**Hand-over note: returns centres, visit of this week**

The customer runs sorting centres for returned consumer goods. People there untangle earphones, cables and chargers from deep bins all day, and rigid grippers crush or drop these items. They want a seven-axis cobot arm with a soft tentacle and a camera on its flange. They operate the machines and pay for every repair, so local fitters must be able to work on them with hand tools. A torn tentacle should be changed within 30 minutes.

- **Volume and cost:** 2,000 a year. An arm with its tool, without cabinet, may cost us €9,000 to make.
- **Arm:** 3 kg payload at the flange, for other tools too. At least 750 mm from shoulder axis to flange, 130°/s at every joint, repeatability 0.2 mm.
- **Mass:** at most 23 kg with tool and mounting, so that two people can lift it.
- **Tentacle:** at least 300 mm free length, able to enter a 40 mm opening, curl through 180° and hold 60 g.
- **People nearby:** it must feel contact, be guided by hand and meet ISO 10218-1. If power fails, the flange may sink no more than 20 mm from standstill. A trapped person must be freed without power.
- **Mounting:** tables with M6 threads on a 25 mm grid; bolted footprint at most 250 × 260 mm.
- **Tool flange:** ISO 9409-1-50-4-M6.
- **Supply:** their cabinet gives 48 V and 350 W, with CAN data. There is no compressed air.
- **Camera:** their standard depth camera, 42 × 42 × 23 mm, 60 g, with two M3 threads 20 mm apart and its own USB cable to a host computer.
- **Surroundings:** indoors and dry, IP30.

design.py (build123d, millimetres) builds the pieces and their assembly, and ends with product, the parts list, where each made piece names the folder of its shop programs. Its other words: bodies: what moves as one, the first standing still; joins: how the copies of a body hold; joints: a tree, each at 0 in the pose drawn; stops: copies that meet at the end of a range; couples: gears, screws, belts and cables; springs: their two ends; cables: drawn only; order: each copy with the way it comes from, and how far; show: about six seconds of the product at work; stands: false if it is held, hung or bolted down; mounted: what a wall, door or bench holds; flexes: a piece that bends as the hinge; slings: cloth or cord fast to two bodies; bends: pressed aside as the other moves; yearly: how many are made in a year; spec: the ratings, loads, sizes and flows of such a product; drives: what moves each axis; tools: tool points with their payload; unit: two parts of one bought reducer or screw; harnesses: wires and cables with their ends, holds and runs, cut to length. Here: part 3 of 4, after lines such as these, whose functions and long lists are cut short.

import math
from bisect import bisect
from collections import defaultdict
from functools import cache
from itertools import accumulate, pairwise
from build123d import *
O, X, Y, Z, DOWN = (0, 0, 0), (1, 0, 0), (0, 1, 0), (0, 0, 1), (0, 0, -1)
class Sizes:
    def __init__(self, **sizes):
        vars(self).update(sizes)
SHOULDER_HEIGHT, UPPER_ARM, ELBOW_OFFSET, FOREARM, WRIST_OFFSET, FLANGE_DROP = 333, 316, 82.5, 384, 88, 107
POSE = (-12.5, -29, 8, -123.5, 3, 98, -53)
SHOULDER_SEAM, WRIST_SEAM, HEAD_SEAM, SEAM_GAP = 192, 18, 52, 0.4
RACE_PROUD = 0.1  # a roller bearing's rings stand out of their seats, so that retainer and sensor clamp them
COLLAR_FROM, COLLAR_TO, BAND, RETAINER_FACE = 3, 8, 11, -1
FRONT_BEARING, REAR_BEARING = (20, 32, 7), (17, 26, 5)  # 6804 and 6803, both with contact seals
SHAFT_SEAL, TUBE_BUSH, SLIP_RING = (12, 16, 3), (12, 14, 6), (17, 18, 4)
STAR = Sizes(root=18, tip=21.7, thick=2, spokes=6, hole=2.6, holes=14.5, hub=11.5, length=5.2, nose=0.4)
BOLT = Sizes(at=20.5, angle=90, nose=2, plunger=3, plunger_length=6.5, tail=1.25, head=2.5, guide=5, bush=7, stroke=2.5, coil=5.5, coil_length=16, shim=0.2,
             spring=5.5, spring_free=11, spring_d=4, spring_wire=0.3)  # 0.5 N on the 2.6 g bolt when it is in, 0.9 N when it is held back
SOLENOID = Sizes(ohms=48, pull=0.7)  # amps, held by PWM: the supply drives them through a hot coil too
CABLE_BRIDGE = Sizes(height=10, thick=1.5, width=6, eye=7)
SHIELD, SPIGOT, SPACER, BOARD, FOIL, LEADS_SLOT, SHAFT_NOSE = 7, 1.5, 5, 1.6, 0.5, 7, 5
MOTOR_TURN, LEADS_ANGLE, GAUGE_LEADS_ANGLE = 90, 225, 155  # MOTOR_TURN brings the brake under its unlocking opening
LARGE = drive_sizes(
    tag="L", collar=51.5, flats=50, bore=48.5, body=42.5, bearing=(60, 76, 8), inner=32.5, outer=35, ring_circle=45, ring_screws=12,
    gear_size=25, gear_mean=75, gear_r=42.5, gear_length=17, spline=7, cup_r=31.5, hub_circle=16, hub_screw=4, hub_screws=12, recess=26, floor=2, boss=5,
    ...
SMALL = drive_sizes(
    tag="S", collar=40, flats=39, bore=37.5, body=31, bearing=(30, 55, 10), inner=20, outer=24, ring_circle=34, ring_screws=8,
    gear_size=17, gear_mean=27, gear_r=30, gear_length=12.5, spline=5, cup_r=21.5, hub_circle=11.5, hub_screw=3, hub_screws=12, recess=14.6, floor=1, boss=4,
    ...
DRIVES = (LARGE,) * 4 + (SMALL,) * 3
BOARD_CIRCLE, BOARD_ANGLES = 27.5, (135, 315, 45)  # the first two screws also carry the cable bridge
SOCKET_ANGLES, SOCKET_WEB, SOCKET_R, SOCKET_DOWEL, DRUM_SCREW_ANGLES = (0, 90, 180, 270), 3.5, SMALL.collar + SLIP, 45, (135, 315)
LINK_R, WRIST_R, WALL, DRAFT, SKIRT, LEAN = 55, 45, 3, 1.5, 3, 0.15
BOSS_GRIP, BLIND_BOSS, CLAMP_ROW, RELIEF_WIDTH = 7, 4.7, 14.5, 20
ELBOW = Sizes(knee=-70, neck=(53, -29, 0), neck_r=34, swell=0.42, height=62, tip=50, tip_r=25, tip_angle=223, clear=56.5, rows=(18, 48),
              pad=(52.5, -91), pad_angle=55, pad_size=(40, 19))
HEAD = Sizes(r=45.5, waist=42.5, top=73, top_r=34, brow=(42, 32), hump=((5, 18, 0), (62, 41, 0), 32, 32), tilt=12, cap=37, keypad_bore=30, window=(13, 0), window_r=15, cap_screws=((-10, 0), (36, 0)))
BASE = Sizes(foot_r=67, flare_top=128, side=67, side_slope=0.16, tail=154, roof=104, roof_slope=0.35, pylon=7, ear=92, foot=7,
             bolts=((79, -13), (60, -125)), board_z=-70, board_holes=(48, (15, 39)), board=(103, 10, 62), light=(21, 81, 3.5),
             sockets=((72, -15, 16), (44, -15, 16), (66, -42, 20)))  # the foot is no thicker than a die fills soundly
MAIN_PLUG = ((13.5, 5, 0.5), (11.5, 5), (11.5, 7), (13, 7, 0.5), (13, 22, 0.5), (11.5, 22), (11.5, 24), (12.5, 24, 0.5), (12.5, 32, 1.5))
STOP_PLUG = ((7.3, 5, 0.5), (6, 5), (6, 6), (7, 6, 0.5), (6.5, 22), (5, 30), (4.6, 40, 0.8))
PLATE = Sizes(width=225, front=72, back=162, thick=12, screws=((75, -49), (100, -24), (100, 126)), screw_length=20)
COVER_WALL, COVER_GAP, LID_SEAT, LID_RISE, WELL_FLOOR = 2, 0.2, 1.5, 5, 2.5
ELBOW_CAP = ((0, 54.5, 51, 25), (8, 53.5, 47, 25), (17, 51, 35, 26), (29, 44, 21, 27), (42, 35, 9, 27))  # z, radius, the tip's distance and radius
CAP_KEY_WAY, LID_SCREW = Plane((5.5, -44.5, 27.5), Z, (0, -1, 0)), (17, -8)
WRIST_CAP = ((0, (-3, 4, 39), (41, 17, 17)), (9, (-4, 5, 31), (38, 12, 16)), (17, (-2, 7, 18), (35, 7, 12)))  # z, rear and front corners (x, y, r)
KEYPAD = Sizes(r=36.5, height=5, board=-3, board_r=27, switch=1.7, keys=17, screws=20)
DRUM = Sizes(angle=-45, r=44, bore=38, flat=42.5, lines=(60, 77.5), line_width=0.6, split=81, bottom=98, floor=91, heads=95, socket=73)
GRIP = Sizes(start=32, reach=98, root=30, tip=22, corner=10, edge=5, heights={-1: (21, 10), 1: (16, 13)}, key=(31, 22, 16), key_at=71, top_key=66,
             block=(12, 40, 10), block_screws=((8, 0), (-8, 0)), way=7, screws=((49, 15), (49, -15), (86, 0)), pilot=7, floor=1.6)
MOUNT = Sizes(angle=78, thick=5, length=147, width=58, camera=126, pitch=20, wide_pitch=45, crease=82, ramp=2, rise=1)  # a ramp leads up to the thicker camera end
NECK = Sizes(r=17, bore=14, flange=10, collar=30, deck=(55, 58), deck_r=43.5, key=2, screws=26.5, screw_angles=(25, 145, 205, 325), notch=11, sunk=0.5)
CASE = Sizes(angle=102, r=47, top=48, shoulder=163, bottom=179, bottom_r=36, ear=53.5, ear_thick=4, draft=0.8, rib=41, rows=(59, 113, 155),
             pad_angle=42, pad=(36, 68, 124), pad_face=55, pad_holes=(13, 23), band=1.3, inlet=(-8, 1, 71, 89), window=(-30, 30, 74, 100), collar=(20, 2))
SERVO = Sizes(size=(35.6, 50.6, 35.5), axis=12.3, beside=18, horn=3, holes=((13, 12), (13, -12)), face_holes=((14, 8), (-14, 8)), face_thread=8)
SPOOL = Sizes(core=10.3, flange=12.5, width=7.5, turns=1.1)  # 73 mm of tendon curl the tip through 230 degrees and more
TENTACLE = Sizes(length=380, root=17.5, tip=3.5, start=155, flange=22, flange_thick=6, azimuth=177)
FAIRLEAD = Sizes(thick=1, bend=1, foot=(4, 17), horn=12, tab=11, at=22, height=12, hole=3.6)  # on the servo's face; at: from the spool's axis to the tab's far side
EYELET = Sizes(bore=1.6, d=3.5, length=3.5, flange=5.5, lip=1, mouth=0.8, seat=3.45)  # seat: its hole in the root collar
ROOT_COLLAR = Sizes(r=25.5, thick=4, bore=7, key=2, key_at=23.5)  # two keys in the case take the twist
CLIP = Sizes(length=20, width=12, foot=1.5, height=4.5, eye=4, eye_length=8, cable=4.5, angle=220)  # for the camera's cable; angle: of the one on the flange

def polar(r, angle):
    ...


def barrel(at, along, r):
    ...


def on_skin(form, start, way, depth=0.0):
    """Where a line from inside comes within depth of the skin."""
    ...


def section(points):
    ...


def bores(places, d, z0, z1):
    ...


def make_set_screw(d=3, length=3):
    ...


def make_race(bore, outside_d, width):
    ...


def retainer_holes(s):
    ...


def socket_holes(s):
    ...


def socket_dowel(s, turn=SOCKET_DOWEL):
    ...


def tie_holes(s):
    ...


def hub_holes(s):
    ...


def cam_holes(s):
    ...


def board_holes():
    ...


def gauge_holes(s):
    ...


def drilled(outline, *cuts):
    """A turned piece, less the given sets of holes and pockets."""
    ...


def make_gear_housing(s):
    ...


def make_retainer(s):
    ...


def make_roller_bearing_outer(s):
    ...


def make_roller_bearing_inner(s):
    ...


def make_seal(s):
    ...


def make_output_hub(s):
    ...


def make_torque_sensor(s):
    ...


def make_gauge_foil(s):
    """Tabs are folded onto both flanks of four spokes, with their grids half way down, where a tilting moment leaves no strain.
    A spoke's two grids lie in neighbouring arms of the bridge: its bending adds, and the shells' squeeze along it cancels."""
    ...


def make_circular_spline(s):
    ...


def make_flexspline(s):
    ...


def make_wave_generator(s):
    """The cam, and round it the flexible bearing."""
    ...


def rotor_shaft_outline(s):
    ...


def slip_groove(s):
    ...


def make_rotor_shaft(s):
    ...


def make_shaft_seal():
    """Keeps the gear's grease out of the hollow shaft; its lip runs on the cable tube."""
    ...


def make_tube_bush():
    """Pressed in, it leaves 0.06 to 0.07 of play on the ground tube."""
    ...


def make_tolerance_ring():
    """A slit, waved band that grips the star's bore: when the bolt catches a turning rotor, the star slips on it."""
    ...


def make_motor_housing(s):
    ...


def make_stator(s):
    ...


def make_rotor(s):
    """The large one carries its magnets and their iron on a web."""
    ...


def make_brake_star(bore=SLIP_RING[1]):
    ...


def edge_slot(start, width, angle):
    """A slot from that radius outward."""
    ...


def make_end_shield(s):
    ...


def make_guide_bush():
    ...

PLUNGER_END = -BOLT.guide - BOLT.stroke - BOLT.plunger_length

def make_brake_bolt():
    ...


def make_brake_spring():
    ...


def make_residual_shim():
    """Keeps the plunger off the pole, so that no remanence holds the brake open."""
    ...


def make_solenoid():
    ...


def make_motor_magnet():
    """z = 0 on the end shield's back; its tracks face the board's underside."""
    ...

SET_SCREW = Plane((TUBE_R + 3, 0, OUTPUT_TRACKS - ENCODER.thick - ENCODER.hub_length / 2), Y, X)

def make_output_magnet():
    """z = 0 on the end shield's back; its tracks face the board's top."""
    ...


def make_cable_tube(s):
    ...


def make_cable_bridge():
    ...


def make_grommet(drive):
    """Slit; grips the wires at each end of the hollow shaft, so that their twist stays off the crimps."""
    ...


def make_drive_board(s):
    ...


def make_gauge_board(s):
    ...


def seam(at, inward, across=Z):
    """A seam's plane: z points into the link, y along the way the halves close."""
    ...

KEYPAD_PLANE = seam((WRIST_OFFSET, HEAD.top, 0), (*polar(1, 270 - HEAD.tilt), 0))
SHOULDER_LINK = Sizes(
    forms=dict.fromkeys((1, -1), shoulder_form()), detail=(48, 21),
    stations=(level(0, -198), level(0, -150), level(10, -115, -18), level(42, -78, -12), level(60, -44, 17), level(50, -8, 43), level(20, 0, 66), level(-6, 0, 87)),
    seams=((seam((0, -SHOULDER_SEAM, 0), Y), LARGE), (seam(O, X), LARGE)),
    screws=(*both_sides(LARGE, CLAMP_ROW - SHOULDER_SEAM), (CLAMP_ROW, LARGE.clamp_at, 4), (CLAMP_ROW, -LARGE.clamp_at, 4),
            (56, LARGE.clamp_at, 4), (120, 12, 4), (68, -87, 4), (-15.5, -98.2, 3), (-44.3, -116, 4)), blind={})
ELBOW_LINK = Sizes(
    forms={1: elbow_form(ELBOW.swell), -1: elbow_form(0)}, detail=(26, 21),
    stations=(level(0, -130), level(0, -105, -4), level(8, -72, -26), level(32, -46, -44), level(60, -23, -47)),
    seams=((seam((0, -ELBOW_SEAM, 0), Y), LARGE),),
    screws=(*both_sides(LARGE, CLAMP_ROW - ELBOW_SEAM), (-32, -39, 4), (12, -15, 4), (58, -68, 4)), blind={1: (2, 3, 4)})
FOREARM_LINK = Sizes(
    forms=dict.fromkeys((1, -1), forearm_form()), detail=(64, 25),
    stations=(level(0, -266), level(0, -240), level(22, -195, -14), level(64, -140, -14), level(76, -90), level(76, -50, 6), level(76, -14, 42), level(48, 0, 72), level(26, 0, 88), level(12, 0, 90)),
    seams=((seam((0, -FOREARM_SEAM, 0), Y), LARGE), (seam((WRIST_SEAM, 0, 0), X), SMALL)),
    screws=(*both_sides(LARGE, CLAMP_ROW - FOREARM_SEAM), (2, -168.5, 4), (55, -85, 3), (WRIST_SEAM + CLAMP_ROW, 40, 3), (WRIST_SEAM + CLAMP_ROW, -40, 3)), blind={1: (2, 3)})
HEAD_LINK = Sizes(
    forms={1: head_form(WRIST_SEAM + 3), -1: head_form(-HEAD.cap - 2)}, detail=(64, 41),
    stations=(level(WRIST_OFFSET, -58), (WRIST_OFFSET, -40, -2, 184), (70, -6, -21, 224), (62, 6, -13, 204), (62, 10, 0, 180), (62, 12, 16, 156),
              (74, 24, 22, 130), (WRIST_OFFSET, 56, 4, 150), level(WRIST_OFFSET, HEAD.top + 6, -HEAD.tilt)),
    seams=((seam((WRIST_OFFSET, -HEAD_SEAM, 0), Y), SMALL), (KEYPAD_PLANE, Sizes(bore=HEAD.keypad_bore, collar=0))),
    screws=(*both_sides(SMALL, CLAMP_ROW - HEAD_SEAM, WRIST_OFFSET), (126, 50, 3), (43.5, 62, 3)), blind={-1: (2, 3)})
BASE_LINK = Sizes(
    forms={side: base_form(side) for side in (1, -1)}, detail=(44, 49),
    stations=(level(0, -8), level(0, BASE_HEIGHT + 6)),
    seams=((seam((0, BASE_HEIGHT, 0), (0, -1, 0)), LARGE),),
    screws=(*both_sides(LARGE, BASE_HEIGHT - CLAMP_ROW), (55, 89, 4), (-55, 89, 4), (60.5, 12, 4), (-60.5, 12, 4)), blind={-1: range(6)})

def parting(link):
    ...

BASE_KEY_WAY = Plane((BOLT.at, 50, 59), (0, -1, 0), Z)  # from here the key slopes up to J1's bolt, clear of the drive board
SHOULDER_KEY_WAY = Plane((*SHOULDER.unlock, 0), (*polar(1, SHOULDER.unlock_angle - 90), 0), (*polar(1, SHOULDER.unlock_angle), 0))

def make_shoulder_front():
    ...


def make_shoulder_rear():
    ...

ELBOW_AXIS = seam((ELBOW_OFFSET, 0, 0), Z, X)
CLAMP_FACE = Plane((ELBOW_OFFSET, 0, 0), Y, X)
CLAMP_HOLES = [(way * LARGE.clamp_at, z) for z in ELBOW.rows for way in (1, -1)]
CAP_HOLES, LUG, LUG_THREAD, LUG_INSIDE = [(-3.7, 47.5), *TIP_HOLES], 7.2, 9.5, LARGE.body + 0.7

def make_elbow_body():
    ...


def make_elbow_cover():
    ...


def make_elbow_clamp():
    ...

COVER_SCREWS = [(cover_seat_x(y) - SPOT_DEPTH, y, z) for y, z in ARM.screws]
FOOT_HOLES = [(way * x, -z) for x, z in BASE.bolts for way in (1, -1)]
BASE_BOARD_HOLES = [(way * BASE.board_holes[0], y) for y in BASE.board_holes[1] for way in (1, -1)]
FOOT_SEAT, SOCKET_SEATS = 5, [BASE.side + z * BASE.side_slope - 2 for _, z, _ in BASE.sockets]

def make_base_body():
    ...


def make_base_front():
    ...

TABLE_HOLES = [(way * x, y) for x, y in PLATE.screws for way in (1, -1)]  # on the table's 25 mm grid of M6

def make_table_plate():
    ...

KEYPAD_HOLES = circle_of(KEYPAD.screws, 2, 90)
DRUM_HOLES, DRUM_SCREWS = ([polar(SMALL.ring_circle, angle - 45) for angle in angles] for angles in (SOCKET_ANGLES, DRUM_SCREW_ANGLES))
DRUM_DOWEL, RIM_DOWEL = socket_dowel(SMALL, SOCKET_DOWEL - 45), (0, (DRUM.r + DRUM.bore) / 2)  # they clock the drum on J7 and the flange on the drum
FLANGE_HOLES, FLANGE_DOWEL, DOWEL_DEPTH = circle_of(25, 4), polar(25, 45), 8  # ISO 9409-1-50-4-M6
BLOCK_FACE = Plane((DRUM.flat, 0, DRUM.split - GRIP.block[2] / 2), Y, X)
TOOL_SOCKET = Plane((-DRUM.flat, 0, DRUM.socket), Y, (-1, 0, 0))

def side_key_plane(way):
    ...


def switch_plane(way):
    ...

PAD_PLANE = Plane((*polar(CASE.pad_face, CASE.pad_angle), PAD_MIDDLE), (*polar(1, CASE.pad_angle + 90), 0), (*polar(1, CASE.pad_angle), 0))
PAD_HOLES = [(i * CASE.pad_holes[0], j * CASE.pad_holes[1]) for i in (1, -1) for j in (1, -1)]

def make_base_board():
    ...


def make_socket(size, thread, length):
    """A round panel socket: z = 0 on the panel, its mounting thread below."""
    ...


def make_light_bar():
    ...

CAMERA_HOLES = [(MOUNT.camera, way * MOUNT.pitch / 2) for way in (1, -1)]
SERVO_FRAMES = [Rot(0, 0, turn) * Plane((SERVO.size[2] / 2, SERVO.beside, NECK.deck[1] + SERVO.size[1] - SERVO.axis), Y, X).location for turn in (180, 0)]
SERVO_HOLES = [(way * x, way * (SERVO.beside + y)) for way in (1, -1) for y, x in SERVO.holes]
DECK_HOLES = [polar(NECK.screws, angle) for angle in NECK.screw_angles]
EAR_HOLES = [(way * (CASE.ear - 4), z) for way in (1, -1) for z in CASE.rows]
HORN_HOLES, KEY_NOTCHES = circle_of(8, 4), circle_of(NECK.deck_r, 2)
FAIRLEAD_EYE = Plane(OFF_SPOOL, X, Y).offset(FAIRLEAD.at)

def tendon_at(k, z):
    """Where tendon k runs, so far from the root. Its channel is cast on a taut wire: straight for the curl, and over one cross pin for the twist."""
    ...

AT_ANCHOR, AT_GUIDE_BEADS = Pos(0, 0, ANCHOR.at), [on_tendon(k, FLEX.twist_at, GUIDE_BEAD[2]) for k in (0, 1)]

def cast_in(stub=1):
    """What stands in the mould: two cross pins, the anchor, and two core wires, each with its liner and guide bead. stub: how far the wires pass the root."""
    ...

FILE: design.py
def tentacle_body():
    s, held = TENTACLE, CASE.bottom - TENTACLE.start
    with BuildPart() as body:
        revolve(section([(0, 0), (s.flange, 0, 0.5), (s.flange, s.flange_thick, 0.5), (s.root, s.flange_thick), (s.root, held), (s.tip, s.length), (0, s.length)]), Axis.Z)
        fillet(body.edges().filter_by(GeomType.CIRCLE).sort_by(Axis.Z)[-1], 2.5)
    return body.part


def make_tentacle():
    with BuildPart() as tentacle:
        add(tentacle_body())
        add(cast_in(), mode=Mode.SUBTRACT)
    return tentacle.part


def root_collar_outline():
    s, t, bore = ROOT_COLLAR, TENTACLE, TENTACLE.flange - 0.25
    return [(s.bore, -s.thick), (s.r, -s.thick, 0.5), (s.r, t.flange_thick, 0.5), (bore, t.flange_thick, 0.5), (bore, 0), (s.bore, 0)]


def tendon_holes():
    return [tuple(tendon_at(k, 0))[:2] for k in (0, 1)]


COLLAR_KEYS = [turn - TENTACLE.azimuth for turn in (0, 180)]


def make_root_collar():
    s = ROOT_COLLAR
    return drilled(root_collar_outline(), bores(tendon_holes(), EYELET.seat, -s.thick, 0), [Solid.extrude(edge_slot(s.key_at, s.key, angle), (0, 0, -s.thick)) for angle in COLLAR_KEYS])


ON_PLATE = Pos(0, 0, PLATE.screw_length)


def link_frames():
    frames = [ON_PLATE * Rot(0, 0, -90)]
    steps = (((0, 0, SHOULDER_HEIGHT), 0), (O, -90), ((0, -UPPER_ARM, 0), 90), ((ELBOW_OFFSET, 0, 0), 90), ((-ELBOW_OFFSET, FOREARM, 0), -90), (O, 90), ((WRIST_OFFSET, 0, 0), 90))
    for (shift, twist), angle in zip(steps, POSE):
        frames.append(frames[-1] * Pos(shift) * Rot(twist, 0, 0) * Rot(0, 0, angle))
    return frames


AXES, FLIP = link_frames(), Rot(0, 180, 0)
LINKS = ("base", "shoulder", "upper arm", "elbow", "lower elbow", "forearm", "head", "flange")
AT_BASE, AT_SHOULDER, AT_UPPER_ARM, AT_ELBOW, AT_LOWER_ELBOW, AT_FOREARM, AT_HEAD, AT_DRUM = (
    frame * Plane(*own).location for frame, own in zip(AXES, (
        (O, Y, X), (O, Y, X), (O, (0, 0, -1), X), (O, X, (0, -1, 0)), ((-ELBOW_OFFSET, 0, 0), X, (0, 0, -1)), (O, (0, -1, 0), (-1, 0, 0)), (O, X, Z), (O, (*polar(1, DRUM.angle), 0), Z))))
HOUSINGS = [frame * plane.location * FLIP for frame, plane in (
    (AT_BASE, BASE_LINK.seams[0][0]), (AT_SHOULDER, SHOULDER_LINK.seams[1][0]), (AT_UPPER_ARM, SHOULDER_LINK.seams[0][0]), (AT_ELBOW, ELBOW_AXIS),
    (AT_LOWER_ELBOW, ELBOW_LINK.seams[0][0]), (AT_FOREARM, FOREARM_LINK.seams[1][0]), (AT_HEAD, HEAD_LINK.seams[0][0]))]
OUTPUTS = [frame * plane.location for frame, plane in (
    (AT_SHOULDER, SHOULDER_LINK.seams[0][0]), (AT_UPPER_ARM, SHOULDER_LINK.seams[1][0]), (AT_ELBOW, ELBOW_LINK.seams[0][0]), (AT_LOWER_ELBOW, ELBOW_AXIS),
    (AT_FOREARM, FOREARM_LINK.seams[0][0]), (AT_HEAD, seam((0, 0, WRIST_SEAM), (0, 0, -1), (1, 1, 0))), (AT_DRUM, seam((0, 0, HEAD_SEAM), Z, (1, 1, 0))))]
AT_KEYPAD, AT_GRIP = AT_HEAD * KEYPAD_PLANE.location * Pos(0, 0, SEAM_GAP) * FLIP, AT_DRUM * Pos(0, 0, DRUM.split)
AT_MOUNT, AT_TOOL = (AT_DRUM * Pos(0, 0, FLANGE_DROP) * Rot(0, 0, angle) for angle in (MOUNT.angle, CASE.angle))
AT_CAMERA, AT_TENTACLE = AT_MOUNT * Pos(MOUNT.camera, 0, MOUNT.thick), AT_TOOL * Pos(0, 0, TENTACLE.start) * Rot(0, 0, TENTACLE.azimuth)


def point(frame, *at):
    return [round(v, 3) for v in (frame * Pos(*at)).position]


def heading(frame, way=Z):
    return [round(v, 6) for v in ((frame * Pos(way)).position - frame.position).normalized()]


# ---------------------------------------------------------------- every copy: its place, its body and its step of assembly
PLACES, BODIES, ORDER, JOINS = defaultdict(list), defaultdict(list), [], []


def place(piece, body, where):
    PLACES[piece].append(where)
    BODIES[body].append(name := f"{piece}-{len(PLACES[piece])}")
    return name


def place_of(name):
    piece, _, number = name.rpartition("-")
    return PLACES[piece][int(number) - 1]


def put(steps, names, frame, way=Z, travel=90, join=None):
    """A step of assembly: the copies come in from that way of the frame. join: (other copy, how)."""
    names = [names] if isinstance(names, str) else names
    steps.append({"put": names, "from": heading(frame, way), "travel": travel})
    if join:
        JOINS.append([names[0], *join])
    return names[0]


def screw_in(steps, body, d, length, frame, holes, kind="Screw", well=25):
    """Screws whose heads bear on z = 0 of the frame."""
    return put(steps, [place(f"{kind} {'M' * (kind == 'Screw')}{d}x{length}", body, frame * Pos(hole)) for hole in holes], frame, travel=length + well)


def flipped(holes):
    return [(-x, y) for x, y in holes]

def build_drive(k):
    """Drive k as a cartridge: the motor half, then the gear half with the boards. Gives the names of its copies."""
    s, at, out, name = DRIVES[k], HOUSINGS[k] * Rot(0, 0, MOTOR_TURN), OUTPUTS[k], f"J{k + 1}"
    fixed, moving, spinning, motor, steps, c = LINKS[k], LINKS[k + 1], f"{name} rotor", [], [], Sizes()
    own = lambda piece, body, frame: place(f"{piece} {s.tag}", body, frame)
    level_at = lambda z: at * Pos(0, 0, z)
    rear, bolt, board = level_at(s.shield - SHIELD), at * Pos(0, BOLT.at, s.shield), level_at(s.board) * FLIP

    def bearing(kind, z):
        return [place(f"{kind} bearing outer", fixed, level_at(z)), place(f"{kind} bearing inner", spinning, level_at(z))]
    front_rings, rear_rings = bearing("Front", s.hub), bearing("Rear", s.shield - REAR_BEARING[2])
    c.motor = put(motor, own("Motor housing", fixed, at), at)
    put(motor, front_rings, at, DOWN, join=(c.motor, "press"))
    c.stator = put(motor, own("Stator", fixed, at), at, DOWN, join=(c.motor, "glue"))
    shaft = put(motor, own("Rotor shaft", spinning, at), at, join=(front_rings[1], "press"))
    put(motor, place("Shaft seal", spinning, level_at(s.gear + SHAFT_NOSE - SHAFT_SEAL[2])), at, join=(shaft, "press"))
    put(motor, place("Tube bush", spinning, level_at(rotor_shaft_outline(s)[0][1])), at, DOWN, join=(shaft, "press"))
    c.rotor = put(motor, own("Rotor", spinning, at), at, DOWN, join=(shaft, "glue"))
    band = put(motor, own("Tolerance ring", spinning, level_at(slip_groove(s)[0])), at, DOWN, join=(shaft, "snap"))
    put(motor, place("Brake star", spinning, level_at(s.star - STAR.thick)), at, DOWN, join=(band, "press"))
    put(motor, rear_rings[::-1], at, DOWN, join=(shaft, "press"))
    c.shield = put(motor, own("End shield", fixed, at), at, DOWN, join=(rear_rings[0], "glue"))
    c.cam = put(motor, own("Wave generator", spinning, at), at)
    screw_in(motor, spinning, s.cam_screw, s.cam_screw_length, level_at(s.gear + s.cam), cam_holes(s))
    put(motor, place("Motor magnet", spinning, rear), at, DOWN, join=(shaft, "glue"))
    c.guide = put(motor, place("Guide bush", fixed, bolt * Pos(0, 0, -BOLT.guide)), at, DOWN, join=(c.shield, "press"))
    c.bolt = put(motor, place("Brake bolt", f"{name} bolt", bolt), at, DOWN)
    c.spring = put(motor, place("Brake spring", fixed, bolt * Pos(0, 0, PLUNGER_END - BOLT.spring)), at, DOWN)
    c.shim = put(motor, place("Residual shim", fixed, bolt * Pos(0, 0, PLUNGER_END - BOLT.shim)), at, DOWN)
    c.solenoid = put(motor, place("Solenoid", fixed, bolt * Pos(0, 0, -BOLT.guide)), at, DOWN, join=(c.shield, "glue"))
    JOINS.append([c.shim, c.solenoid, "glue"])

    sockets = []

    def collar(piece, body, frame, socket):
        """A collar that a socket sits on gets its dowel while it still lies flat on the press."""
        if socket is None:
            return put(steps, own(piece, body, frame), at)
        bench, group = [], f"{name} {piece.lower()}"
        copy = put(bench, own(piece, body, frame), socket)
        put(bench, place("Dowel 3x8", body, socket * Pos(*socket_dowel(s)[0], COLLAR_FROM + RACE_PROUD)), socket, join=(copy, "press"))
        steps.append({"group": group, "steps": bench})
        put(steps, f"@{group}", at)
        sockets.insert(0, (body, socket))
        return copy
    c.housing = collar("Gear housing", fixed, HOUSINGS[k], HOUSINGS[k] * FLIP if name == "J5" else None)
    rollers = [own("Roller bearing outer", fixed, level_at(s.race)), own("Roller bearing inner", moving, out * Pos(0, 0, s.race))]
    put(steps, rollers, at, join=(c.housing, "press"))
    retainer = put(steps, own("Retainer", fixed, at), at)
    screw_in(steps, fixed, 3, 8 if s is LARGE else 6, level_at(RETAINER_FACE), retainer_holes(s))
    put(steps, own("Seal", fixed, at), at, join=(retainer, "press"))
    hub = put(steps, own("Output hub", moving, out), at, DOWN, join=(rollers[1], "press"))
    c.flexspline = put(steps, own("Flexspline", moving, out), at, DOWN)
    c.sensor = collar("Torque sensor", moving, out, out if s is SMALL else None)
    screw_in(steps, moving, s.hub_screw, 20, out * Pos(0, 0, s.floor), hub_holes(s))
    c.tube = put(steps, own("Cable tube", moving, out), at, DOWN, join=(hub, "glue"))
    put(steps, own("Circular spline", fixed, at), at, DOWN)  # greased for life, with flange sealant on both its faces
    steps.append({"group": f"{name} motor", "steps": motor})
    put(steps, f"@{name} motor", at, DOWN)
    screw_in(steps, fixed, s.tie_screw, s.tie_length, rear * FLIP, flipped(tie_holes(s)))
    holes, top = flipped(board_holes()), board * Pos(0, 0, BOARD)
    put(steps, [place("Spacer", fixed, at * Pos(x, y, s.board)) for x, y in board_holes()], board)
    c.board = put(steps, own("Drive board", fixed, board), board)
    screw_in(steps, fixed, 2.5, 12, top, holes[2:])
    tracks = rear * Rot(0, 0, BOARD_ANGLES[2])
    put(steps, place("Output magnet", moving, tracks), board)
    put(steps, place("Set screw", moving, tracks * SET_SCREW.location), tracks, X, 35)
    put(steps, [place("Bridge spacer", fixed, top * Pos(hole)) for hole in holes[:2]], board)
    bridge = top * Pos(0, 0, CABLE_BRIDGE.height) * Rot(0, 0, -BOARD_ANGLES[0])
    span = put(steps, place("Cable bridge", fixed, bridge), board)
    screw_in(steps, fixed, 2.5, 25, top * Pos(0, 0, CABLE_BRIDGE.height + CABLE_BRIDGE.thick), holes[:2])
    c.foil = put(steps, own("Gauge foil", moving, out), at, join=(c.sensor, "glue"))
    gauge = out * Pos(0, 0, COLLAR_TO + FOIL)
    c.gauge = put(steps, place("Flange board" if name == "J7" else f"Gauge board {s.tag}", moving, gauge), at)
    screw_in(steps, moving, 2, 6, gauge * Pos(0, 0, BOARD), gauge_holes(s))
    c.grommets = [put(steps, own("Grommet", body, frame), frame, travel=30, join=(panel, "snap")) for body, frame, panel in ((fixed, bridge, span), (moving, gauge, c.gauge))]
    if name == "J5":
        for body, frame in sockets:
            put(steps, place("Adapter", body, frame), frame)
            screw_in(steps, body, 3, 8, frame * Pos(0, 0, COLLAR_TO + SOCKET_WEB), socket_holes(s))
    ORDER.append({"group": name, "steps": steps})
    return c


def close_link(steps, body, link, frame, side):
    """The cross screws of a link, from that side."""
    face = frame * Pos(0, 0, parting(link) + side * BOSS_GRIP) * Rot(0, 90 - 90 * side, 0)
    for size in sorted({d for _, _, d in link.screws}):
        screw_in(steps, body, size, 2 * BOSS_GRIP, face, [(side * x, y) for x, y, d in link.screws if d == size], well=65)


def build_base():
    ORDER.append({"put": [place("Table plate", "base", ON_PLATE * Pos(0, 0, -PLATE.thick))]})
    screw_in(ORDER, "base", 6, PLATE.screw_length, ON_PLATE, TABLE_HOLES)
    body = put(ORDER, place("Base body", "base", AT_BASE), AT_BASE, Y)
    seats = ON_PLATE * Pos(0, 0, FOOT_SEAT)
    put(ORDER, [place("Washer M8", "base", seats * Pos(hole)) for hole in FOOT_HOLES], seats)
    screw_in(ORDER, "base", 8, 16, seats * Pos(0, 0, 1.6), FOOT_HOLES)
    put(ORDER, place("Base board", "base", AT_BASE * Pos(0, 0, BASE.board_z)), AT_BASE)
    screw_in(ORDER, "base", 2.9, 9.5, AT_BASE * Pos(0, 0, BASE.board_z + BOARD), BASE_BOARD_HOLES, "Tapping screw")
    for socket, (y, z, _), x in zip(("Enable socket", "Stop socket", "Main socket"), BASE.sockets, SOCKET_SEATS):
        put(ORDER, place(socket, "base", AT_BASE * Plane((x, y, z), Y, X).location), AT_BASE, X)
    for frame in (AT_BASE, AT_BASE * Pos(0, 0, BASE.light[2]) * FLIP):
        put(ORDER, place("Light bar", "base", frame * Pos(BASE.side, 0)), AT_BASE, join=(body, "glue"))
    drive = build_drive(0)
    put(ORDER, "@J1", AT_BASE)
    put(ORDER, place("Base front", "base", AT_BASE), AT_BASE)
    close_link(ORDER, "base", BASE_LINK, AT_BASE, 1)
    return drive


def build_link(k, frame, link, first, second, side):
    """One half on the last drive's output, the next drive into it, then the other half, which lies on that side."""
    put(ORDER, place(first, LINKS[k], frame), frame, (0, 0, -side))
    drive = build_drive(k)
    put(ORDER, f"@J{k + 1}", frame, (0, 0, side))
    put(ORDER, place(second, LINKS[k], frame), frame, (0, 0, side))
    close_link(ORDER, LINKS[k], link, frame, side)
    return drive


def build_elbow():
    steps, j4, sides = [{"put": ["@J4"]}], build_drive(3), (("elbow", AT_ELBOW), ("lower elbow", AT_LOWER_ELBOW))
    steps.insert(0, ORDER.pop())
    for body, frame in sides:
        put(steps, place("Elbow body", body, frame), frame, (-1, 0, 0))
        put(steps, place("Elbow clamp", body, frame * Pos(ELBOW_OFFSET, 0)), frame, X)
        screw_in(steps, body, 4, 2 * BOSS_GRIP, frame * CLAMP_FACE.location * Pos(0, 0, BOSS_GRIP), CLAMP_HOLES)
    ORDER.append({"group": "elbow", "steps": steps})
    put(ORDER, "@elbow", AT_ELBOW, travel=160)
    for body, frame in sides:
        if frame is AT_LOWER_ELBOW:
            j5 = build_drive(4)
            put(ORDER, "@J5", frame, DOWN, 160)
        put(ORDER, place("Elbow cover", body, frame), frame, DOWN, 130)
        close_link(ORDER, body, ELBOW_LINK, frame, -1)
    for body, frame in sides:
        top = frame * Pos(ELBOW_OFFSET, 0, ELBOW.height)
        cap = put(ORDER, place("Elbow cap", body, top), top)
        screw_in(ORDER, body, 3, 8, top * Pos(0, 0, WELL_FLOOR), CAP_HOLES)
        lid = top * Pos(0, 0, ELBOW_CAP[-1][0] - LID_SEAT)
        put(ORDER, place("Elbow lid", body, lid), top, join=(cap, "glue"))
        screw_in(ORDER, body, 2.2, 6.5, lid * Pos(0, 0, LID_SEAT), [LID_SCREW], "Tapping screw")
    return j4, j5


def build_head():
    cover = put(ORDER, place("Forearm cover", "forearm", AT_FOREARM), AT_FOREARM, X)
    for x, y, z in COVER_SCREWS:
        screw_in(ORDER, "forearm", 3, 8, AT_FOREARM * Plane((x + WELL_FLOOR, 0, 0), Y, X).location, [(y, z), (y, -z)])
    put(ORDER, place("Forearm inlay", "forearm", AT_FOREARM), AT_FOREARM, X, join=(cover, "glue"))  # peel-off tape, over the screws
    inner = put(ORDER, place("Head inner", "head", AT_HEAD), AT_HEAD, DOWN)
    screw_in(ORDER, "head", 3, 8, OUTPUTS[5] * Pos(0, 0, COLLAR_TO + SOCKET_WEB), socket_holes(SMALL))
    drive = build_drive(6)
    put(ORDER, "@J7", AT_HEAD, DOWN)
    outer = put(ORDER, place("Head outer", "head", AT_HEAD), AT_HEAD, DOWN)
    close_link(ORDER, "head", HEAD_LINK, AT_HEAD, 1)
    top = AT_HEAD * Pos(0, 0, -HEAD.cap) * Rot(180, 0, 0)
    cap = put(ORDER, place("Wrist cap", "head", top), top)
    screw_in(ORDER, "head", 3, 8, top * Pos(0, 0, WELL_FLOOR), HEAD.cap_screws)
    put(ORDER, place("Wrist lid", "head", top * Pos(0, 0, WRIST_CAP[-1][0] - LID_SEAT)), top, join=(cap, "glue"))  # peel-off tape, over the screws
    steps, board = [], AT_KEYPAD * Pos(0, 0, KEYPAD.board - BOARD)
    bezel = put(steps, place("Keypad bezel", "head", AT_KEYPAD), AT_KEYPAD, join=(inner, "glue"))  # peel-off tape on both halves
    put(steps, place("Key mat", "head", AT_KEYPAD), AT_KEYPAD, DOWN)
    put(steps, place("Keypad board", "head", board), AT_KEYPAD, DOWN)
    screw_in(steps, "head", 2.2, 6.5, board * FLIP, KEYPAD_HOLES, "Tapping screw")
    ORDER.append({"group": "keypad", "steps": steps})
    put(ORDER, "@keypad", AT_KEYPAD)
    JOINS.append([bezel, outer, "glue"])
    return drive


def build_flange():
    steps = []
    drum = put(steps, place("Drum", "flange", AT_DRUM), AT_DRUM)
    put(steps, place("Dowel 3x8", "flange", AT_DRUM * Pos(*RIM_DOWEL, DRUM.split - 4)), AT_DRUM, join=(drum, "press"))
    ORDER.append({"group": "drum", "steps": steps})
    put(ORDER, "@drum", AT_DRUM)
    screw_in(ORDER, "flange", 3, 8, AT_DRUM * Pos(0, 0, HEAD_SEAM + COLLAR_TO + SOCKET_WEB), DRUM_SCREWS)
    socket = AT_DRUM * TOOL_SOCKET.location
    put(ORDER, place("Tool socket", "flange", socket), socket)
    put(ORDER, place("Grip block", "flange", AT_GRIP), AT_GRIP, X)
    screw_in(ORDER, "flange", 3, 16, AT_DRUM * BLOCK_FACE.location * Pos(0, 0, GRIP.block[0]), GRIP.block_screws)
    put(ORDER, place("Wire bush", "flange", AT_DRUM * BLOCK_FACE.location), AT_GRIP, X, join=("Grip block-1", "glue"))
    steps = []
    put(steps, place("Grip upper", "flange", AT_GRIP), AT_GRIP)
    put(steps, place("Top key", "flange", AT_GRIP), AT_GRIP)
    ORDER.append({"group": "grip", "steps": steps})
    put(ORDER, "@grip", AT_GRIP, X)
    steps = []
    board = put(steps, place("Grip board", "flange", AT_GRIP * Pos(0, 0, BOARD) * Rot(180, 0, 0)), AT_GRIP)
    for k, at in enumerate((AT_GRIP * switch_plane(way) for way in (1, -1)), 1):
        put(steps, [place("Enabling switch", "flange", at), place("Enabling plunger", f"plunger {k}", at)], at, travel=20, join=(board, "solder"))
    ORDER.append({"group": "switches", "steps": steps})
    put(ORDER, "@switches", AT_GRIP)
    put(ORDER, place("Grip lower", "flange", AT_GRIP), AT_GRIP)
    for length, holes in ((19, GRIP.screws[:2]), (9.5, GRIP.screws[2:])):
        screw_in(ORDER, "flange", 2.9, length, AT_GRIP * Pos(0, 0, BOARD + GRIP.floor), holes, "Tapping screw")
    for flank in (AT_GRIP * side_key_plane(way).location for way in (1, -1)):
        put(ORDER, place("Side key", "flange", flank), flank, travel=20, join=("Grip upper-1", "snap"))
    put(ORDER, place("Flange", "flange", AT_DRUM), AT_DRUM)
    screw_in(ORDER, "flange", 3, 40, AT_DRUM * Pos(0, 0, DRUM.heads), DRUM_HOLES)


TENDONS = ("curl", "twist")


def build_tool():
    put(ORDER, place("Dowel", "flange", AT_DRUM * Pos(*FLANGE_DOWEL, FLANGE_DROP - DOWEL_DEPTH)), AT_DRUM, join=("Flange-1", "press"))  # m6 in H7, drawn at 6
    steps = []
    put(steps, place("Camera plate", "flange", AT_MOUNT), AT_MOUNT)
    put(steps, place("Camera", "flange", AT_CAMERA), AT_MOUNT)
    screw_in(steps, "flange", 3, 6, AT_MOUNT * Pos(0, 0, MOUNT.thick / 2) * FLIP, flipped(CAMERA_HOLES))
    ORDER.append({"group": "camera", "steps": steps})
    put(ORDER, "@camera", AT_MOUNT)
    put(ORDER, place("Neck", "flange", AT_TOOL), AT_TOOL)
    screw_in(ORDER, "flange", 6, 20, AT_DRUM * Pos(0, 0, FLANGE_DROP + NECK.flange), FLANGE_HOLES, well=55)
    steps, winches = [], [(AT_TOOL * frame, f"{tendon} spool") for tendon, frame in zip(TENDONS, SERVO_FRAMES)]
    put(steps, place("Servo deck", "flange", AT_TOOL * Pos(0, 0, NECK.deck[0])), AT_TOOL)
    for at, body in winches:
        put(steps, [place("Servo", "flange", at), place("Servo horn", body, at)], AT_TOOL)
    screw_in(steps, "flange", 2.5, 8, AT_TOOL * Pos(0, 0, NECK.deck[0]) * FLIP, flipped(SERVO_HOLES))
    ORDER.append({"group": "winches", "steps": steps})
    put(ORDER, "@winches", AT_TOOL)
    screw_in(ORDER, "flange", 3, 6, AT_TOOL * Pos(0, 0, NECK.deck[1] - NECK.sunk), DECK_HOLES, well=55)
    for at, body in winches:
        fairlead = put(ORDER, place("Fairlead", "flange", at), at)
        screw_in(ORDER, "flange", 2.5, 8, at * Pos(0, 0, FAIRLEAD.thick), SERVO.face_holes)
        put(ORDER, place("Eyelet", "flange", at * FAIRLEAD_EYE.location), at, Y, 20, join=(fairlead, "glue"))  # epoxy
        put(ORDER, place("Spool", body, at * Pos(0, 0, SERVO.horn)), at)
        screw_in(ORDER, body, 2, 10, at * Pos(0, 0, SERVO.horn + SPOOL.width), HORN_HOLES)
    steps = []
    inserts = [place("Anchor", "tentacle tip", AT_TENTACLE * AT_ANCHOR), *(place("Guide bead", "tentacle middle", AT_TENTACLE * at) for at in AT_GUIDE_BEADS)]
    liners = [place(f"{tendon.title()} liner", "flange", AT_TENTACLE) for tendon in TENDONS]
    put(steps, inserts, AT_TOOL)
    steps.append({"put": liners, "in_place": "threaded"})
    steps.append({"put": [place("Tentacle", "flange", AT_TENTACLE)], "in_place": "poured"})
    JOINS.extend(["Tentacle-1", insert, "overmould"] for insert in inserts + liners)
    collar = put(steps, place("Root collar", "flange", AT_TENTACLE), AT_TOOL, DOWN, join=("Tentacle-1", "press"))
    for hole in tendon_holes():
        put(steps, place("Eyelet", "flange", AT_TENTACLE * Pos(*hole, -ROOT_COLLAR.thick) * FLIP), AT_TOOL, DOWN, 20, join=(collar, "press"))
    ORDER.append({"group": "tentacle", "steps": steps})
    put(ORDER, place("Case front", "flange", AT_TOOL), AT_TOOL, X)
    put(ORDER, "@tentacle", AT_TOOL, (-1, 0, 0))
    pad = AT_TOOL * PAD_PLANE.location
    put(ORDER, place("Board tray", "flange", pad), pad)
    put(ORDER, place("Tool board", "flange", pad), pad)
    screw_in(ORDER, "flange", 2.2, 16, pad * Pos(0, 0, BOARD), PAD_HOLES, "Tapping screw")
    put(ORDER, place("Case rear", "flange", AT_TOOL), AT_TOOL, (-1, 0, 0))
    ears = AT_TOOL * Plane.YZ.location
    for way in (1, -1):
        put(ORDER, [place("Nut M3", "flange", ears * Pos(x, y, CASE.ear_thick) * Rot(0, 0, 30)) for x, y in EAR_HOLES if x * way > 0], ears, (way, 0, 0), 25)
    screw_in(ORDER, "flange", 3, 25, ears * Pos(0, 0, -CASE.ear_thick) * FLIP, EAR_HOLES)
    for plug, socket, length in (("Main plug", "Main socket-1", 16), ("Stop plug", "Stop socket-1", 14), ("Tool plug", "Tool socket-1", 8)):
        at = place_of(socket) * Pos(0, 0, length)
        put(ORDER, place(plug, "flange" if plug == "Tool plug" else "base", at), at, travel=20)


def build_clips():
    """They lead the camera's cable from the wrist down the side of the forearm and elbow, then down the back of the upper arm and base."""
    seats = (("Flange-1", "flange", barrel(O, Z, DRUM.r), (*polar(10, CLIP.angle), DRUM.split + 4), (*polar(1, CLIP.angle), 0), 0, (0, -1, 0)),
             ("Forearm cover-1", "forearm", FOREARM_LINK.forms[1], (80, -107, 7), X, 0, (0, -1, 0)),
             ("Elbow cover-2", "lower elbow", ELBOW_LINK.forms[-1], (0, -92, 0), DOWN, LEAN, Y),
             ("Shoulder rear-2", "upper arm", SHOULDER_LINK.forms[-1], (0, -165, 0), DOWN, LEAN, Y),
             ("Base body-1", "base", BASE_LINK.forms[-1], (0, 40, -120), Y, LEAN, DOWN))
    for copy, body, form, start, way, depth, along in seats:
        at = on_skin(form, start, way, depth)
        normal = Vector(form(at)[1])
        frame = place_of(copy) * Plane(at, normal.cross(Vector(along)).cross(normal), normal).location
        put(ORDER, place("Cable clip", body, frame), frame, travel=30, join=(copy, "glue"))


def build_plugs():
    """They close the openings for the brakes' key. Two have no bolt behind them, as shoulder pair and elbow cap serve twice."""
    for copy, body, plane in (("Base front-1", "base", BASE_KEY_WAY), ("Shoulder front-1", "shoulder", SHOULDER_KEY_WAY), ("Shoulder front-2", "upper arm", SHOULDER_KEY_WAY),
                              ("Elbow cap-1", "elbow", CAP_KEY_WAY), ("Elbow cap-2", "lower elbow", CAP_KEY_WAY)):
        frame = place_of(copy) * plane.location
        put(ORDER, place("Release plug", body, frame), frame, travel=30, join=(copy, "press"))


UNITS = [build_base()]
UNITS.append(build_link(1, AT_SHOULDER, SHOULDER_LINK, "Shoulder rear", "Shoulder front", 1))
UNITS.append(build_link(2, AT_UPPER_ARM, SHOULDER_LINK, "Shoulder rear", "Shoulder front", 1))
UNITS.extend(build_elbow())
UNITS.append(build_link(5, AT_FOREARM, FOREARM_LINK, "Forearm upper", "Forearm lower", -1))
UNITS.append(build_head())
build_flange()
build_tool()
build_plugs()
build_clips()


# ---------------------------------------------------------------- wiring
BUS, SENSE, BRIDGE = ("+48V", "GND", "CANH", "CANL", "RUN", "STANDBY"), ("+3V3", "SGND", "SDA", "SCL"), ("+3V3", "BRIDGE_P", "BRIDGE_N", "SGND")
SECOND_PAIR = BUS[:2]  # up to J4, each pole of the motors' supply has two wires and two contacts
INLET = {LARGE: BUS + SECOND_PAIR, SMALL: BUS}
SHAFT = {LARGE: BUS + SENSE + SECOND_PAIR, SMALL: BUS + SENSE}
OUTLET = {LARGE: (*BUS, "+3V3", "GND", *SENSE[2:], *SECOND_PAIR), SMALL: ("FUSED", *BUS[1:], "+3V3", "GND", *SENSE[2:])}
SUPPLY, LIGHT_LINES = ("SUPPLY", "GND", "CANH", "SUPPLY", "GND", "CANL"), ("+12V", "RED", "GREEN", "BLUE")
STOP_LOOPS, ENABLE_LOOPS = ("STOP_A", "ENABLE_A", "ENABLE_B", "STOP_B", "GND", "FEED_B", "MODE"), ("ENABLE_A", "GND", "FEED_B", "ENABLE_B")
GRIP_LINES = ("GRIP", "SGND", "CONSENT", "PANIC", "GND")
COLOURS = ("red", "black", "yellow", "green", "orange", "brown", "violet", "blue", "white", "grey")
# At rated torque and speed a large drive takes 5.8 A and a small one 1.3 A, so any link up to J4 may carry all that the cabinet gives.
BUS_AMPS, STANDBY_AMPS = (7.3, 7.3, 7.3, 7.3, 4.7, 3.4, 2.1, 0.8), 0.4
DRIVE_SOCKETS = {s: {"in": (20.5, 0, 270), "out": (-20.5, 0, 90), "motor": (0, y, 180), "brake": (11.5, 22, 90), "keys": (-11, 23, 90)} for s, y in ((LARGE, -26.5), (SMALL, -25.3))}
GAUGE_SOCKETS = {LARGE: {"in": (0, -19, 0), "out": (0, 20, 180), "gauges": (-19, -3, 90)},
                 SMALL: {"in": (0, -15.5, 0), "out": (0, 16.5, 180), "grip": (17, 9, 0), "gauges": (-18, -9, 90)}}
BASE_SOCKETS = {"main": (19.5, 36, 0), "out": (-22, 36, 0), "stop": (33, 16, 0), "enable": (34, 48, 0), "right": (38, 28, 90), "left": (-38, 28, 90)}
GRIP_SOCKET = (58, 15.5, 90)
TOOL_SOCKETS = {"supply": (0, -16, 0), "curl": (-11, -5, 90), "twist": (-11, 10, 90)}
POWER_WIRE, SIGNAL_WIRE = "AWG20", "AWG28"
MICRO_FIT = {"AWG18": {"amps": 8.5}, "AWG20": {"amps": 6.5}}
FREE_LENGTHS = {f"J{k + 1} {run}": length for k, s in enumerate(DRIVES) for run, length in (
    ("shaft", (35, 105, 47) if s is LARGE else (35, 96, 45)), ("motor", 63 if s is LARGE else 65), ("brake", 20), ("gauges", 35 if s is LARGE else 31))} | {
    "J1 bus": 55, "J2 bus": (110, 135), "J3 bus": (105, 75), "J4 bus": (95, 90), "J5 bus": (140, 95), "J6 bus": (60, 130, 88, 85), "J7 bus": 100,
    "Supply": 70, "Enable": 75, "Stop": 70, "Light 1": 75, "Light 2": 75, "Main cable": 215, "Stop cable": 203,
    "Keypad": 130, "Tool supply": 65, "Grip": 70, "Tool cable": 150, "Servo 1": 150, "Servo 2": 165, "Camera cable": (190, 520, 380, 560, 620, 220)}
HARNESSES = []


def header(board, ref, **more):
    return {"board": board, "ref": ref} | more


def end_on(copy, by, at, out, row=X, **more):
    frame = place_of(copy)
    return {"on": copy, "by": by, "at": point(frame, at), "out": heading(frame, out), "row": heading(frame, row)} | more


def led(frame, *places):
    return [point(frame, p) for p in places]


def strands(*rows):
    """Each row: net, pin at the start, pin at the end, wire, amps."""
    return [[net, f"a.{first}", f"b.{last}", wire, amps] for net, first, last, wire, amps in rows]


def bus_wires(k, nets, kind="PTFE", power=POWER_WIRE):
    """The wires of a pole share its current."""
    def wire(net):
        colour = COLOURS[list(dict.fromkeys(nets)).index(net)]
        if net in nets[:2]:
            return f"{power} {kind} {colour}", BUS_AMPS[k] / nets.count(net)
        return f"{SIGNAL_WIRE} {kind} {colour}", STANDBY_AMPS if net == "STANDBY" else 0.05
    return strands(*((net, pin, pin, *wire(net)) for pin, net in enumerate(nets, 1)))


def thin_wires(nets, amps=0.01, colours=("red", "black")):
    return strands(*((net, pin, pin, f"{SIGNAL_WIRE} PTFE {colour}", amps) for pin, (net, colour) in enumerate(zip(nets, colours), 1)))


def harness(name, after, a, b, way=(), wires=None, cable=None, **dress):
    """One run from a to b. way: places that it is led by, and its holds."""
    lengths = FREE_LENGTHS[name]
    lengths = iter(lengths if isinstance(lengths, tuple) else [lengths])
    via, holds = ["a", next(lengths)], {}
    for stop in way:
        if isinstance(stop, dict):
            holds[hold := f"hold {len(holds) + 1}"] = stop
            via += [hold, next(lengths)]
        else:
            via.append(stop)
    HARNESSES.append({"name": name, "ends": {"a": a, "b": b}, "holds": holds, "runs": [{"via": [*via, "b"]} | dress]}
                     | ({"after": after} if after else {}) | ({"wires": wires} if wires else {"cables": [{"from": "a", "to": "b"} | cable]}))


def gripped(grommet, along):
    frame = place_of(grommet)
    return {"by": grommet, "at": point(frame, 0, 0, BOARD / 2), "along": heading(frame, along)}


def wire_drive(k):
    """In the shaft the wires lie loose, but for the CAN pair, which is twisted."""
    s, c, name = DRIVES[k], UNITS[k], f"J{k + 1}"
    board, gauge, rating = place_of(c.board), place_of(c.gauge), MICRO_FIT[POWER_WIRE]
    way = [*led(board, (-10, 0, 26)), gripped(c.grommets[0], DOWN), gripped(c.grommets[1], Z), *led(gauge, (0, 0, 16), (0, GAUGE_SOCKETS[s]["in"][1] / 2, 27))]
    harness(f"{name} shaft", c.grommets[1], header(c.board, "J2", **rating), header(c.gauge, "J1", fitted_in_place=True, **rating), way,
            bus_wires(k + 1, [net if net == pin else f"{pin}>{net}" for pin, net in zip(OUTLET[s], SHAFT[s])], "flex"))
    size, slot = "AWG18" if s is LARGE else "AWG20", polar(s.leads + 1, 180 - LEADS_ANGLE)
    leads = end_on(c.stator, "lead", (*polar(s.leads, LEADS_ANGLE), s.stack - s.stack_length - s.end_turns), DOWN, (*polar(1, LEADS_ANGLE - 90), 0), pitch=1.8)
    phases = strands(*((net, pin, pin, f"{size} PTFE {colour}", s.amps) for pin, (net, colour) in enumerate(zip("UVW", ("brown", "black", "grey")), 1)))
    way = led(board, (*slot, 5), (*slot, 16), (slot[0] / 2, (slot[1] + DRIVE_SOCKETS[s]["motor"][1]) / 2, 25))
    harness(f"{name} motor", c.board, leads, header(c.board, "J3", fitted_in_place=True, **MICRO_FIT[size]), way, phases)
    leads = end_on(c.solenoid, "lead", (1.7 - BOLT.coil, 0, -BOLT.coil_length), DOWN, Y, pitch=2)
    harness(f"{name} brake", c.board, leads, header(c.board, "J4"), led(board, (8, 21, 17)), thin_wires(("COIL", "BRAKE"), SOLENOID.pull, ("red", "blue")))
    x, y = polar(s.gauge_circle + 1, GAUGE_LEADS_ANGLE)
    leads = end_on(c.foil, "lead", (x, y, COLLAR_TO + FOIL), Z, (*polar(1, GAUGE_LEADS_ANGLE - 90), 0), pitch=0.85)
    harness(f"{name} gauges", c.gauge, leads, header(c.gauge, "J4"), led(gauge, (x, y - 8, 14)), thin_wires(BRIDGE, colours=("red", "green", "white", "black")))


def taped(copy, at, along):
    frame = place_of(copy)
    return {"by": "tape", "on": copy, "at": point(frame, at), "along": heading(frame, along)}


def on_wall(copy, link, side, x, y, angle):
    at, ahead = (Vector(on_skin(link.forms[side], (x + dx, y + dy, side), (0, 0, side), WALL + 2)) for dx, dy in ((0, 0), polar(1, angle)))
    return taped(copy, at, ahead - at)

def wire_links():
    """The bus from each gauge board to the next drive."""
    def arriving(k, *places):
        return led(place_of(UNITS[k].board), *places)
    cable_way = Vector(ELBOW_OFFSET, 0, 45) + Vector(polar(LINK_R + 0.4, ELBOW.tip_angle))
    ways = (
        ("@J1", led(AT_BASE, (-18, 33, -38)) + arriving(0, (23, -3, 33))),
        ("@J2", [on_wall("Shoulder rear-1", SHOULDER_LINK, -1, 36, -92, 52), *led(AT_SHOULDER, (84, -38, -22)), *arriving(1, (22, -22, 30), (21, -8, 32))]),
        ("@J3", [*led(AT_UPPER_ARM, (50, -10, 8)), on_wall("Shoulder rear-2", SHOULDER_LINK, -1, 45, -55, 245), *arriving(2, (20, -14, 30))]),
        ("@elbow", [*led(AT_ELBOW, (4, -78, 20), (30, -50, 20)), taped("Elbow body-1", cable_way, Z), *arriving(3, (30, 27, 10), (22, 12, 23))]),
        ("@J5", [*led(AT_LOWER_ELBOW, (100, -2, 50), (82, -12, 76), (56, -27, 79)), taped("Elbow body-2", cable_way, DOWN), *led(AT_LOWER_ELBOW, (32, -36, 14), (16, -26, -8))]),
        ("@J6", [on_wall("Forearm upper-1", FOREARM_LINK, 1, 8, -195, 65), *led(AT_FOREARM, (28, -170, 22), (52, -140, 16)),
                 on_wall("Forearm upper-1", FOREARM_LINK, 1, 66, -100, 90), *led(AT_FOREARM, (60, -58, 8), (56, -39, 2)),
                 taped(UNITS[5].motor, (0, -SMALL.body - 2, SMALL.shield + 2), DOWN), *led(AT_FOREARM, (86, -35, 0), (104, -28, -12), (113, -10, -19))]),
        ("@J7", led(AT_HEAD, (16, 15, -13), (34, 24, -12), (52, 36, -12), (72, 42, -17))))
    for k, (after, way) in enumerate(ways):
        power = "AWG18" if k == DRIVES.index(SMALL) else POWER_WIRE  # the one single pair ahead of the wrist's fuses
        source, rating = UNITS[k - 1].gauge if k else "Base board-1", MICRO_FIT[power]
        harness(f"J{k + 1} bus", after, header(source, "J2", **rating), header(UNITS[k].board, "J1", **rating), way, bus_wires(k, INLET[DRIVES[k]], power=power), cover="twisted")


def wire_base():
    board, last, cores = "Base board-1", "Light bar-2", ("brown", "white", "blue", "black", "grey", "red", "violet")
    cups = lambda copy, pitch: end_on(copy, "solder", (0, 0, -6), DOWN, Y, pitch=pitch)
    harness("Supply", last, cups("Main socket-1", 2.5), header(board, "J1", **MICRO_FIT[POWER_WIRE]), led(AT_BASE, (38, 58, -41), (22, 42, -36)), bus_wires(0, SUPPLY))
    harness("Enable", last, cups("Enable socket-1", 3), header(board, "J4"), led(AT_BASE, (47, 66, -18), (36, 52, -42)), thin_wires(ENABLE_LOOPS, colours=cores))
    harness("Stop", last, cups("Stop socket-1", 1.8), header(board, "J3"), led(AT_BASE, (44, 36, -19), (33, 18, -42)), thin_wires(STOP_LOOPS, colours=cores))
    for k, way in enumerate((1, -1), 1):
        leads = end_on(f"Light bar-{k}", "lead", (-6, BASE.light[0] + 6, BASE.light[2] / 2), (-1, 0, 0), Y, pitch=1.5)
        harness(f"Light {k}", last, leads, header(board, f"J{4 + k}", keyed="in parallel: either socket serves"), led(AT_BASE, (way * 50, 26, -4), (way * 39, 26, -40)), thin_wires(LIGHT_LINES, 0.04, ("white", "red", "green", "blue")))
    for name, plug, outline, d, kind, amps, (x, y, z) in (("Main", "M23 6", MAIN_PLUG, 9, "black 4x0.75 + 2x0.25 screened cable", BUS_AMPS[0], (225, 4.5, -185)),
                                                          ("Stop", "M12 8", STOP_PLUG, 5, "black 8x0.14 cable", 0.01, (225, 2.5, -160))):
        start = end_on(f"{name} plug-1", plug, (0, 0, outline[-1][1]), Z) | {"on": f"{name} socket-1", "drawn": f"{name} plug-1"}
        far = {"by": "open", "at": point(AT_BASE, x, y - PLATE.thick, z), "out": heading(AT_BASE, (-1, 0, 1.5))}
        harness(f"{name} cable", None, start, far, cable={"kind": kind, "d": d, "amps": amps})


def wire_head():
    c = UNITS[6]
    harness("Keypad", "@J7", header(c.board, "J5"), header("Keypad board-1", "J1"), led(AT_HEAD, (66, 32, 11), (84, 48, 18), (80, 54, -8), (100, 50, -10)), thin_wires(("KEYS", "GND"), colours=("white", "black")))
    harness("Tool supply", "Tool socket-1", header(c.gauge, "J2", fitted_in_place=True), end_on("Tool socket-1", "lead", (0, 0, -6), DOWN, pitch=1.3), led(AT_DRUM, (4, 15, 83), (-18, 8, 78)), bus_wires(7, ("FUSED>+48V", *BUS[1:4]), power="AWG24"))
    level = BLOCK_FACE.origin.Z
    harness("Grip", "@switches", header(c.gauge, "J3", fitted_in_place=True), header("Grip board-1", "J1"), led(AT_DRUM, (24, -3, 79), (38, 0, level), (55, 0, level), (61, -9, 72)), thin_wires(GRIP_LINES, colours=("grey", "blue", "white", "orange", "black")), cover="sleeve")


def wire_tool():
    pad, board = place_of("Tool board-1"), "Tool board-1"
    plug = end_on("Tool plug-1", "M8 4", (0, -16, 8.5), (0, -1, 0)) | {"on": "Tool socket-1", "drawn": "Tool plug-1"}
    cores = [[net, pole, str(pin), colour, BUS_AMPS[7] if pin < 3 else 0.05]
             for pin, (net, pole, colour) in enumerate(zip(BUS, "1324", ("brown", "blue", "white", "black")), 1)]  # IEC 61076-2-104
    harness("Tool cable", None, plug, header(board, "J1"), led(AT_TOOL, (20, 62, 15)) + led(pad, (10, -42, 38), (0, -20, 32)), cable={"kind": "black 4x0.14 twisted cable", "d": 3.5, "cores": cores})
    inlet = sum(CASE.inlet[:2]) / 2
    for k, (socket, out, loop, level) in enumerate((((-8, -24, -SERVO.size[2]), DOWN, ((-11, -9, 30), (-15, -19, 44), (-24, -22, 28)), 76),
                                                    ((-12, -20, 0), Z, ((-11, 20, 32), (-13, 14, 49), (-21, 1, 32)), 84)), 1):
        wires = strands(*((net, pin, pin, "AWG22 black", amps) for pin, (net, amps) in enumerate((("GND", 1.4), (f"SERVO{k}", 1.4), ("DATA", 0.01)), 1)))
        harness(f"Servo {k}", board, header(board, f"J{k + 1}", keyed="one bus: either socket serves"), end_on(f"Servo-{k}", "SPOX 3", socket, out, Y, after="@winches"),
                led(pad, *loop) + led(AT_TOOL, (56, inlet + 2, level), (42, inlet, level)), wires)


def wire_camera():
    """Down the back of the arm, with a slack loop over each joint, to the host computer."""
    clips = [{"by": f"Cable clip-{k}", "at": point(frame, 0, 0, CLIP.height), "along": heading(frame, X)} for k, frame in enumerate(PLACES["Cable clip"], 1)]
    loops = (led(AT_MOUNT, (85, 44, -15)) + led(AT_DRUM, (-DRUM.r - CLIP.height, 0, DRUM.split + 4)),
             led(AT_FOREARM, (10, 0, -100), (55, -25, -170), (135, 0, -165), (190, -10, -80), (160, -50, 0)),
             led(AT_FOREARM, (85, -170, -10), (95, -190, -75), (60, -205, -120), (50, -215, -70), (65, -240, -12)),
             led(AT_ELBOW, (135, 80, 78), (40, 105, 85), (-75, 60, 75), (-105, -25, 35), (-72, -80, 0)),
             led(AT_BASE, (18, 375, -110), (-10, 300, -180), (-50, 220, -230), (-60, 170, -160), (-25, 150, -85), (0, 92, -75)))
    far = {"by": "open", "at": point(AT_BASE, 60, CLIP.cable / 2 - PLATE.thick, -300), "out": heading(AT_BASE, (-1, 0, 1.5))}
    way = [stop for loop, clip in zip(loops, clips) for stop in (*loop, clip)]
    harness("Camera cable", None, end_on("Camera-1", "micro USB", (0, 21, 8), Y, exit=heading(AT_MOUNT, DOWN)), far, way,
            cable={"kind": "black USB robot cable", "d": CLIP.cable, "amps": 0.35})


for joint in range(len(DRIVES)):
    wire_drive(joint)
wire_links()
wire_base()
wire_head()
wire_tool()
wire_camera()


def copies(piece, shape):
    return [where * shape for where in PLACES[piece]]


if __name__ == "__main__":
    assembly = Compound(children=[
        *copies("Table plate", make_table_plate()),  # Table plate
        *copies("Base body", make_base_body()),  # Base body
        *copies("Washer M8", make_race(8.4, 16, 1.6)),  # Washer M8
        *copies("Base board", make_base_board()),  # Base board
        *copies("Enable socket", make_socket(14.4, 16, 14)),  # Enable socket
        *copies("Stop socket", make_socket(12, 16, 14)),  # Stop socket
        *copies("Main socket", make_socket(23, 20, 16)),  # Main socket
        *copies("Light bar", make_light_bar()),  # Light bar
        *copies("Front bearing outer", make_race(24.2, *FRONT_BEARING[1:])),  # Front bearing outer
        *copies("Front bearing inner", make_race(FRONT_BEARING[0], 23.8, FRONT_BEARING[2])),  # Front bearing inner
        *copies("Rear bearing outer", make_race(20.3, *REAR_BEARING[1:])),  # Rear bearing outer
        *copies("Rear bearing inner", make_race(REAR_BEARING[0], 19.9, REAR_BEARING[2])),  # Rear bearing inner
        *copies("Motor housing L", make_motor_housing(LARGE)),  # Motor housing L
        *copies("Stator L", make_stator(LARGE)),  # Stator L
        *copies("Rotor shaft L", make_rotor_shaft(LARGE)),  # Rotor shaft L
        *copies("Rotor L", make_rotor(LARGE)),  # Rotor L
        *copies("Brake star", make_brake_star()),  # Brake star
        *copies("End shield L", make_end_shield(LARGE)),  # End shield L
        *copies("Wave generator L", make_wave_generator(LARGE)),  # Wave generator L
        *copies("Tolerance ring L", make_tolerance_ring()),  # Tolerance ring L
        *copies("Tolerance ring S", make_tolerance_ring()),  # Tolerance ring S
        *copies("Shaft seal", make_shaft_seal()),  # Shaft seal
        *copies("Tube bush", make_tube_bush()),  # Tube bush
        *copies("Guide bush", make_guide_bush()),  # Guide bush
        *copies("Residual shim", make_residual_shim()),  # Residual shim
        *copies("Motor magnet", make_motor_magnet()),  # Motor magnet
        *copies("Brake bolt", make_brake_bolt()),  # Brake bolt
        *copies("Brake spring", make_brake_spring()),  # Brake spring
        *copies("Solenoid", make_solenoid()),  # Solenoid
        *copies("Gear housing L", make_gear_housing(LARGE)),  # Gear housing L
        *copies("Roller bearing outer L", make_roller_bearing_outer(LARGE)),  # Roller bearing outer L
        *copies("Roller bearing inner L", make_roller_bearing_inner(LARGE)),  # Roller bearing inner L
        *copies("Retainer L", make_retainer(LARGE)),  # Retainer L
        *copies("Seal L", make_seal(LARGE)),  # Seal L
        *copies("Output hub L", make_output_hub(LARGE)),  # Output hub L
        *copies("Flexspline L", make_flexspline(LARGE)),  # Flexspline L
        *copies("Torque sensor L", make_torque_sensor(LARGE)),  # Torque sensor L
        *copies("Cable tube L", make_cable_tube(LARGE)),  # Cable tube L
        *copies("Circular spline L", make_circular_spline(LARGE)),  # Circular spline L
        *copies("Output magnet", make_output_magnet()),  # Output magnet
        *copies("Spacer", make_race(2.7, 5, SPACER)),  # Spacer
        *copies("Set screw", make_set_screw()),  # Set screw
        *copies("Bridge spacer", make_race(2.7, 5, CABLE_BRIDGE.height)),  # Bridge spacer
        *copies("Cable bridge", make_cable_bridge()),  # Cable bridge
        *copies("Grommet L", make_grommet(LARGE)),  # Grommet L
        *copies("Grommet S", make_grommet(SMALL)),  # Grommet S
        *copies("Drive board L", make_drive_board(LARGE)),  # Drive board L
        *copies("Gauge foil L", make_gauge_foil(LARGE)),  # Gauge foil L
        *copies("Gauge board L", make_gauge_board(LARGE)),  # Gauge board L
        *copies("Base front", make_base_front()),  # Base front
        *copies("Shoulder rear", make_shoulder_rear()),  # Shoulder rear
        *copies("Shoulder front", make_shoulder_front()),  # Shoulder front
        *copies("Elbow body", make_elbow_body()),  # Elbow body
        *copies("Elbow clamp", make_elbow_clamp()),  # Elbow clamp
        *copies("Elbow cover", make_elbow_cover()),  # Elbow cover
        *copies("Motor housing S", make_motor_housing(SMALL)),  # Motor housing S
        *copies("Stator S", make_stator(SMALL)),  # Stator S
        *copies("Rotor shaft S", make_rotor_shaft(SMALL)),  # Rotor shaft S
        *copies("Rotor S", make_rotor(SMALL)),  # Rotor S
        *copies("End shield S", make_end_shield(SMALL)),  # End shield S
        *copies("Wave generator S", make_wave_generator(SMALL)),  # Wave generator S
        *copies("Gear housing S", make_gear_housing(SMALL)),  # Gear housing S
        *copies("Roller bearing outer S", make_roller_bearing_outer(SMALL)),  # Roller bearing outer S
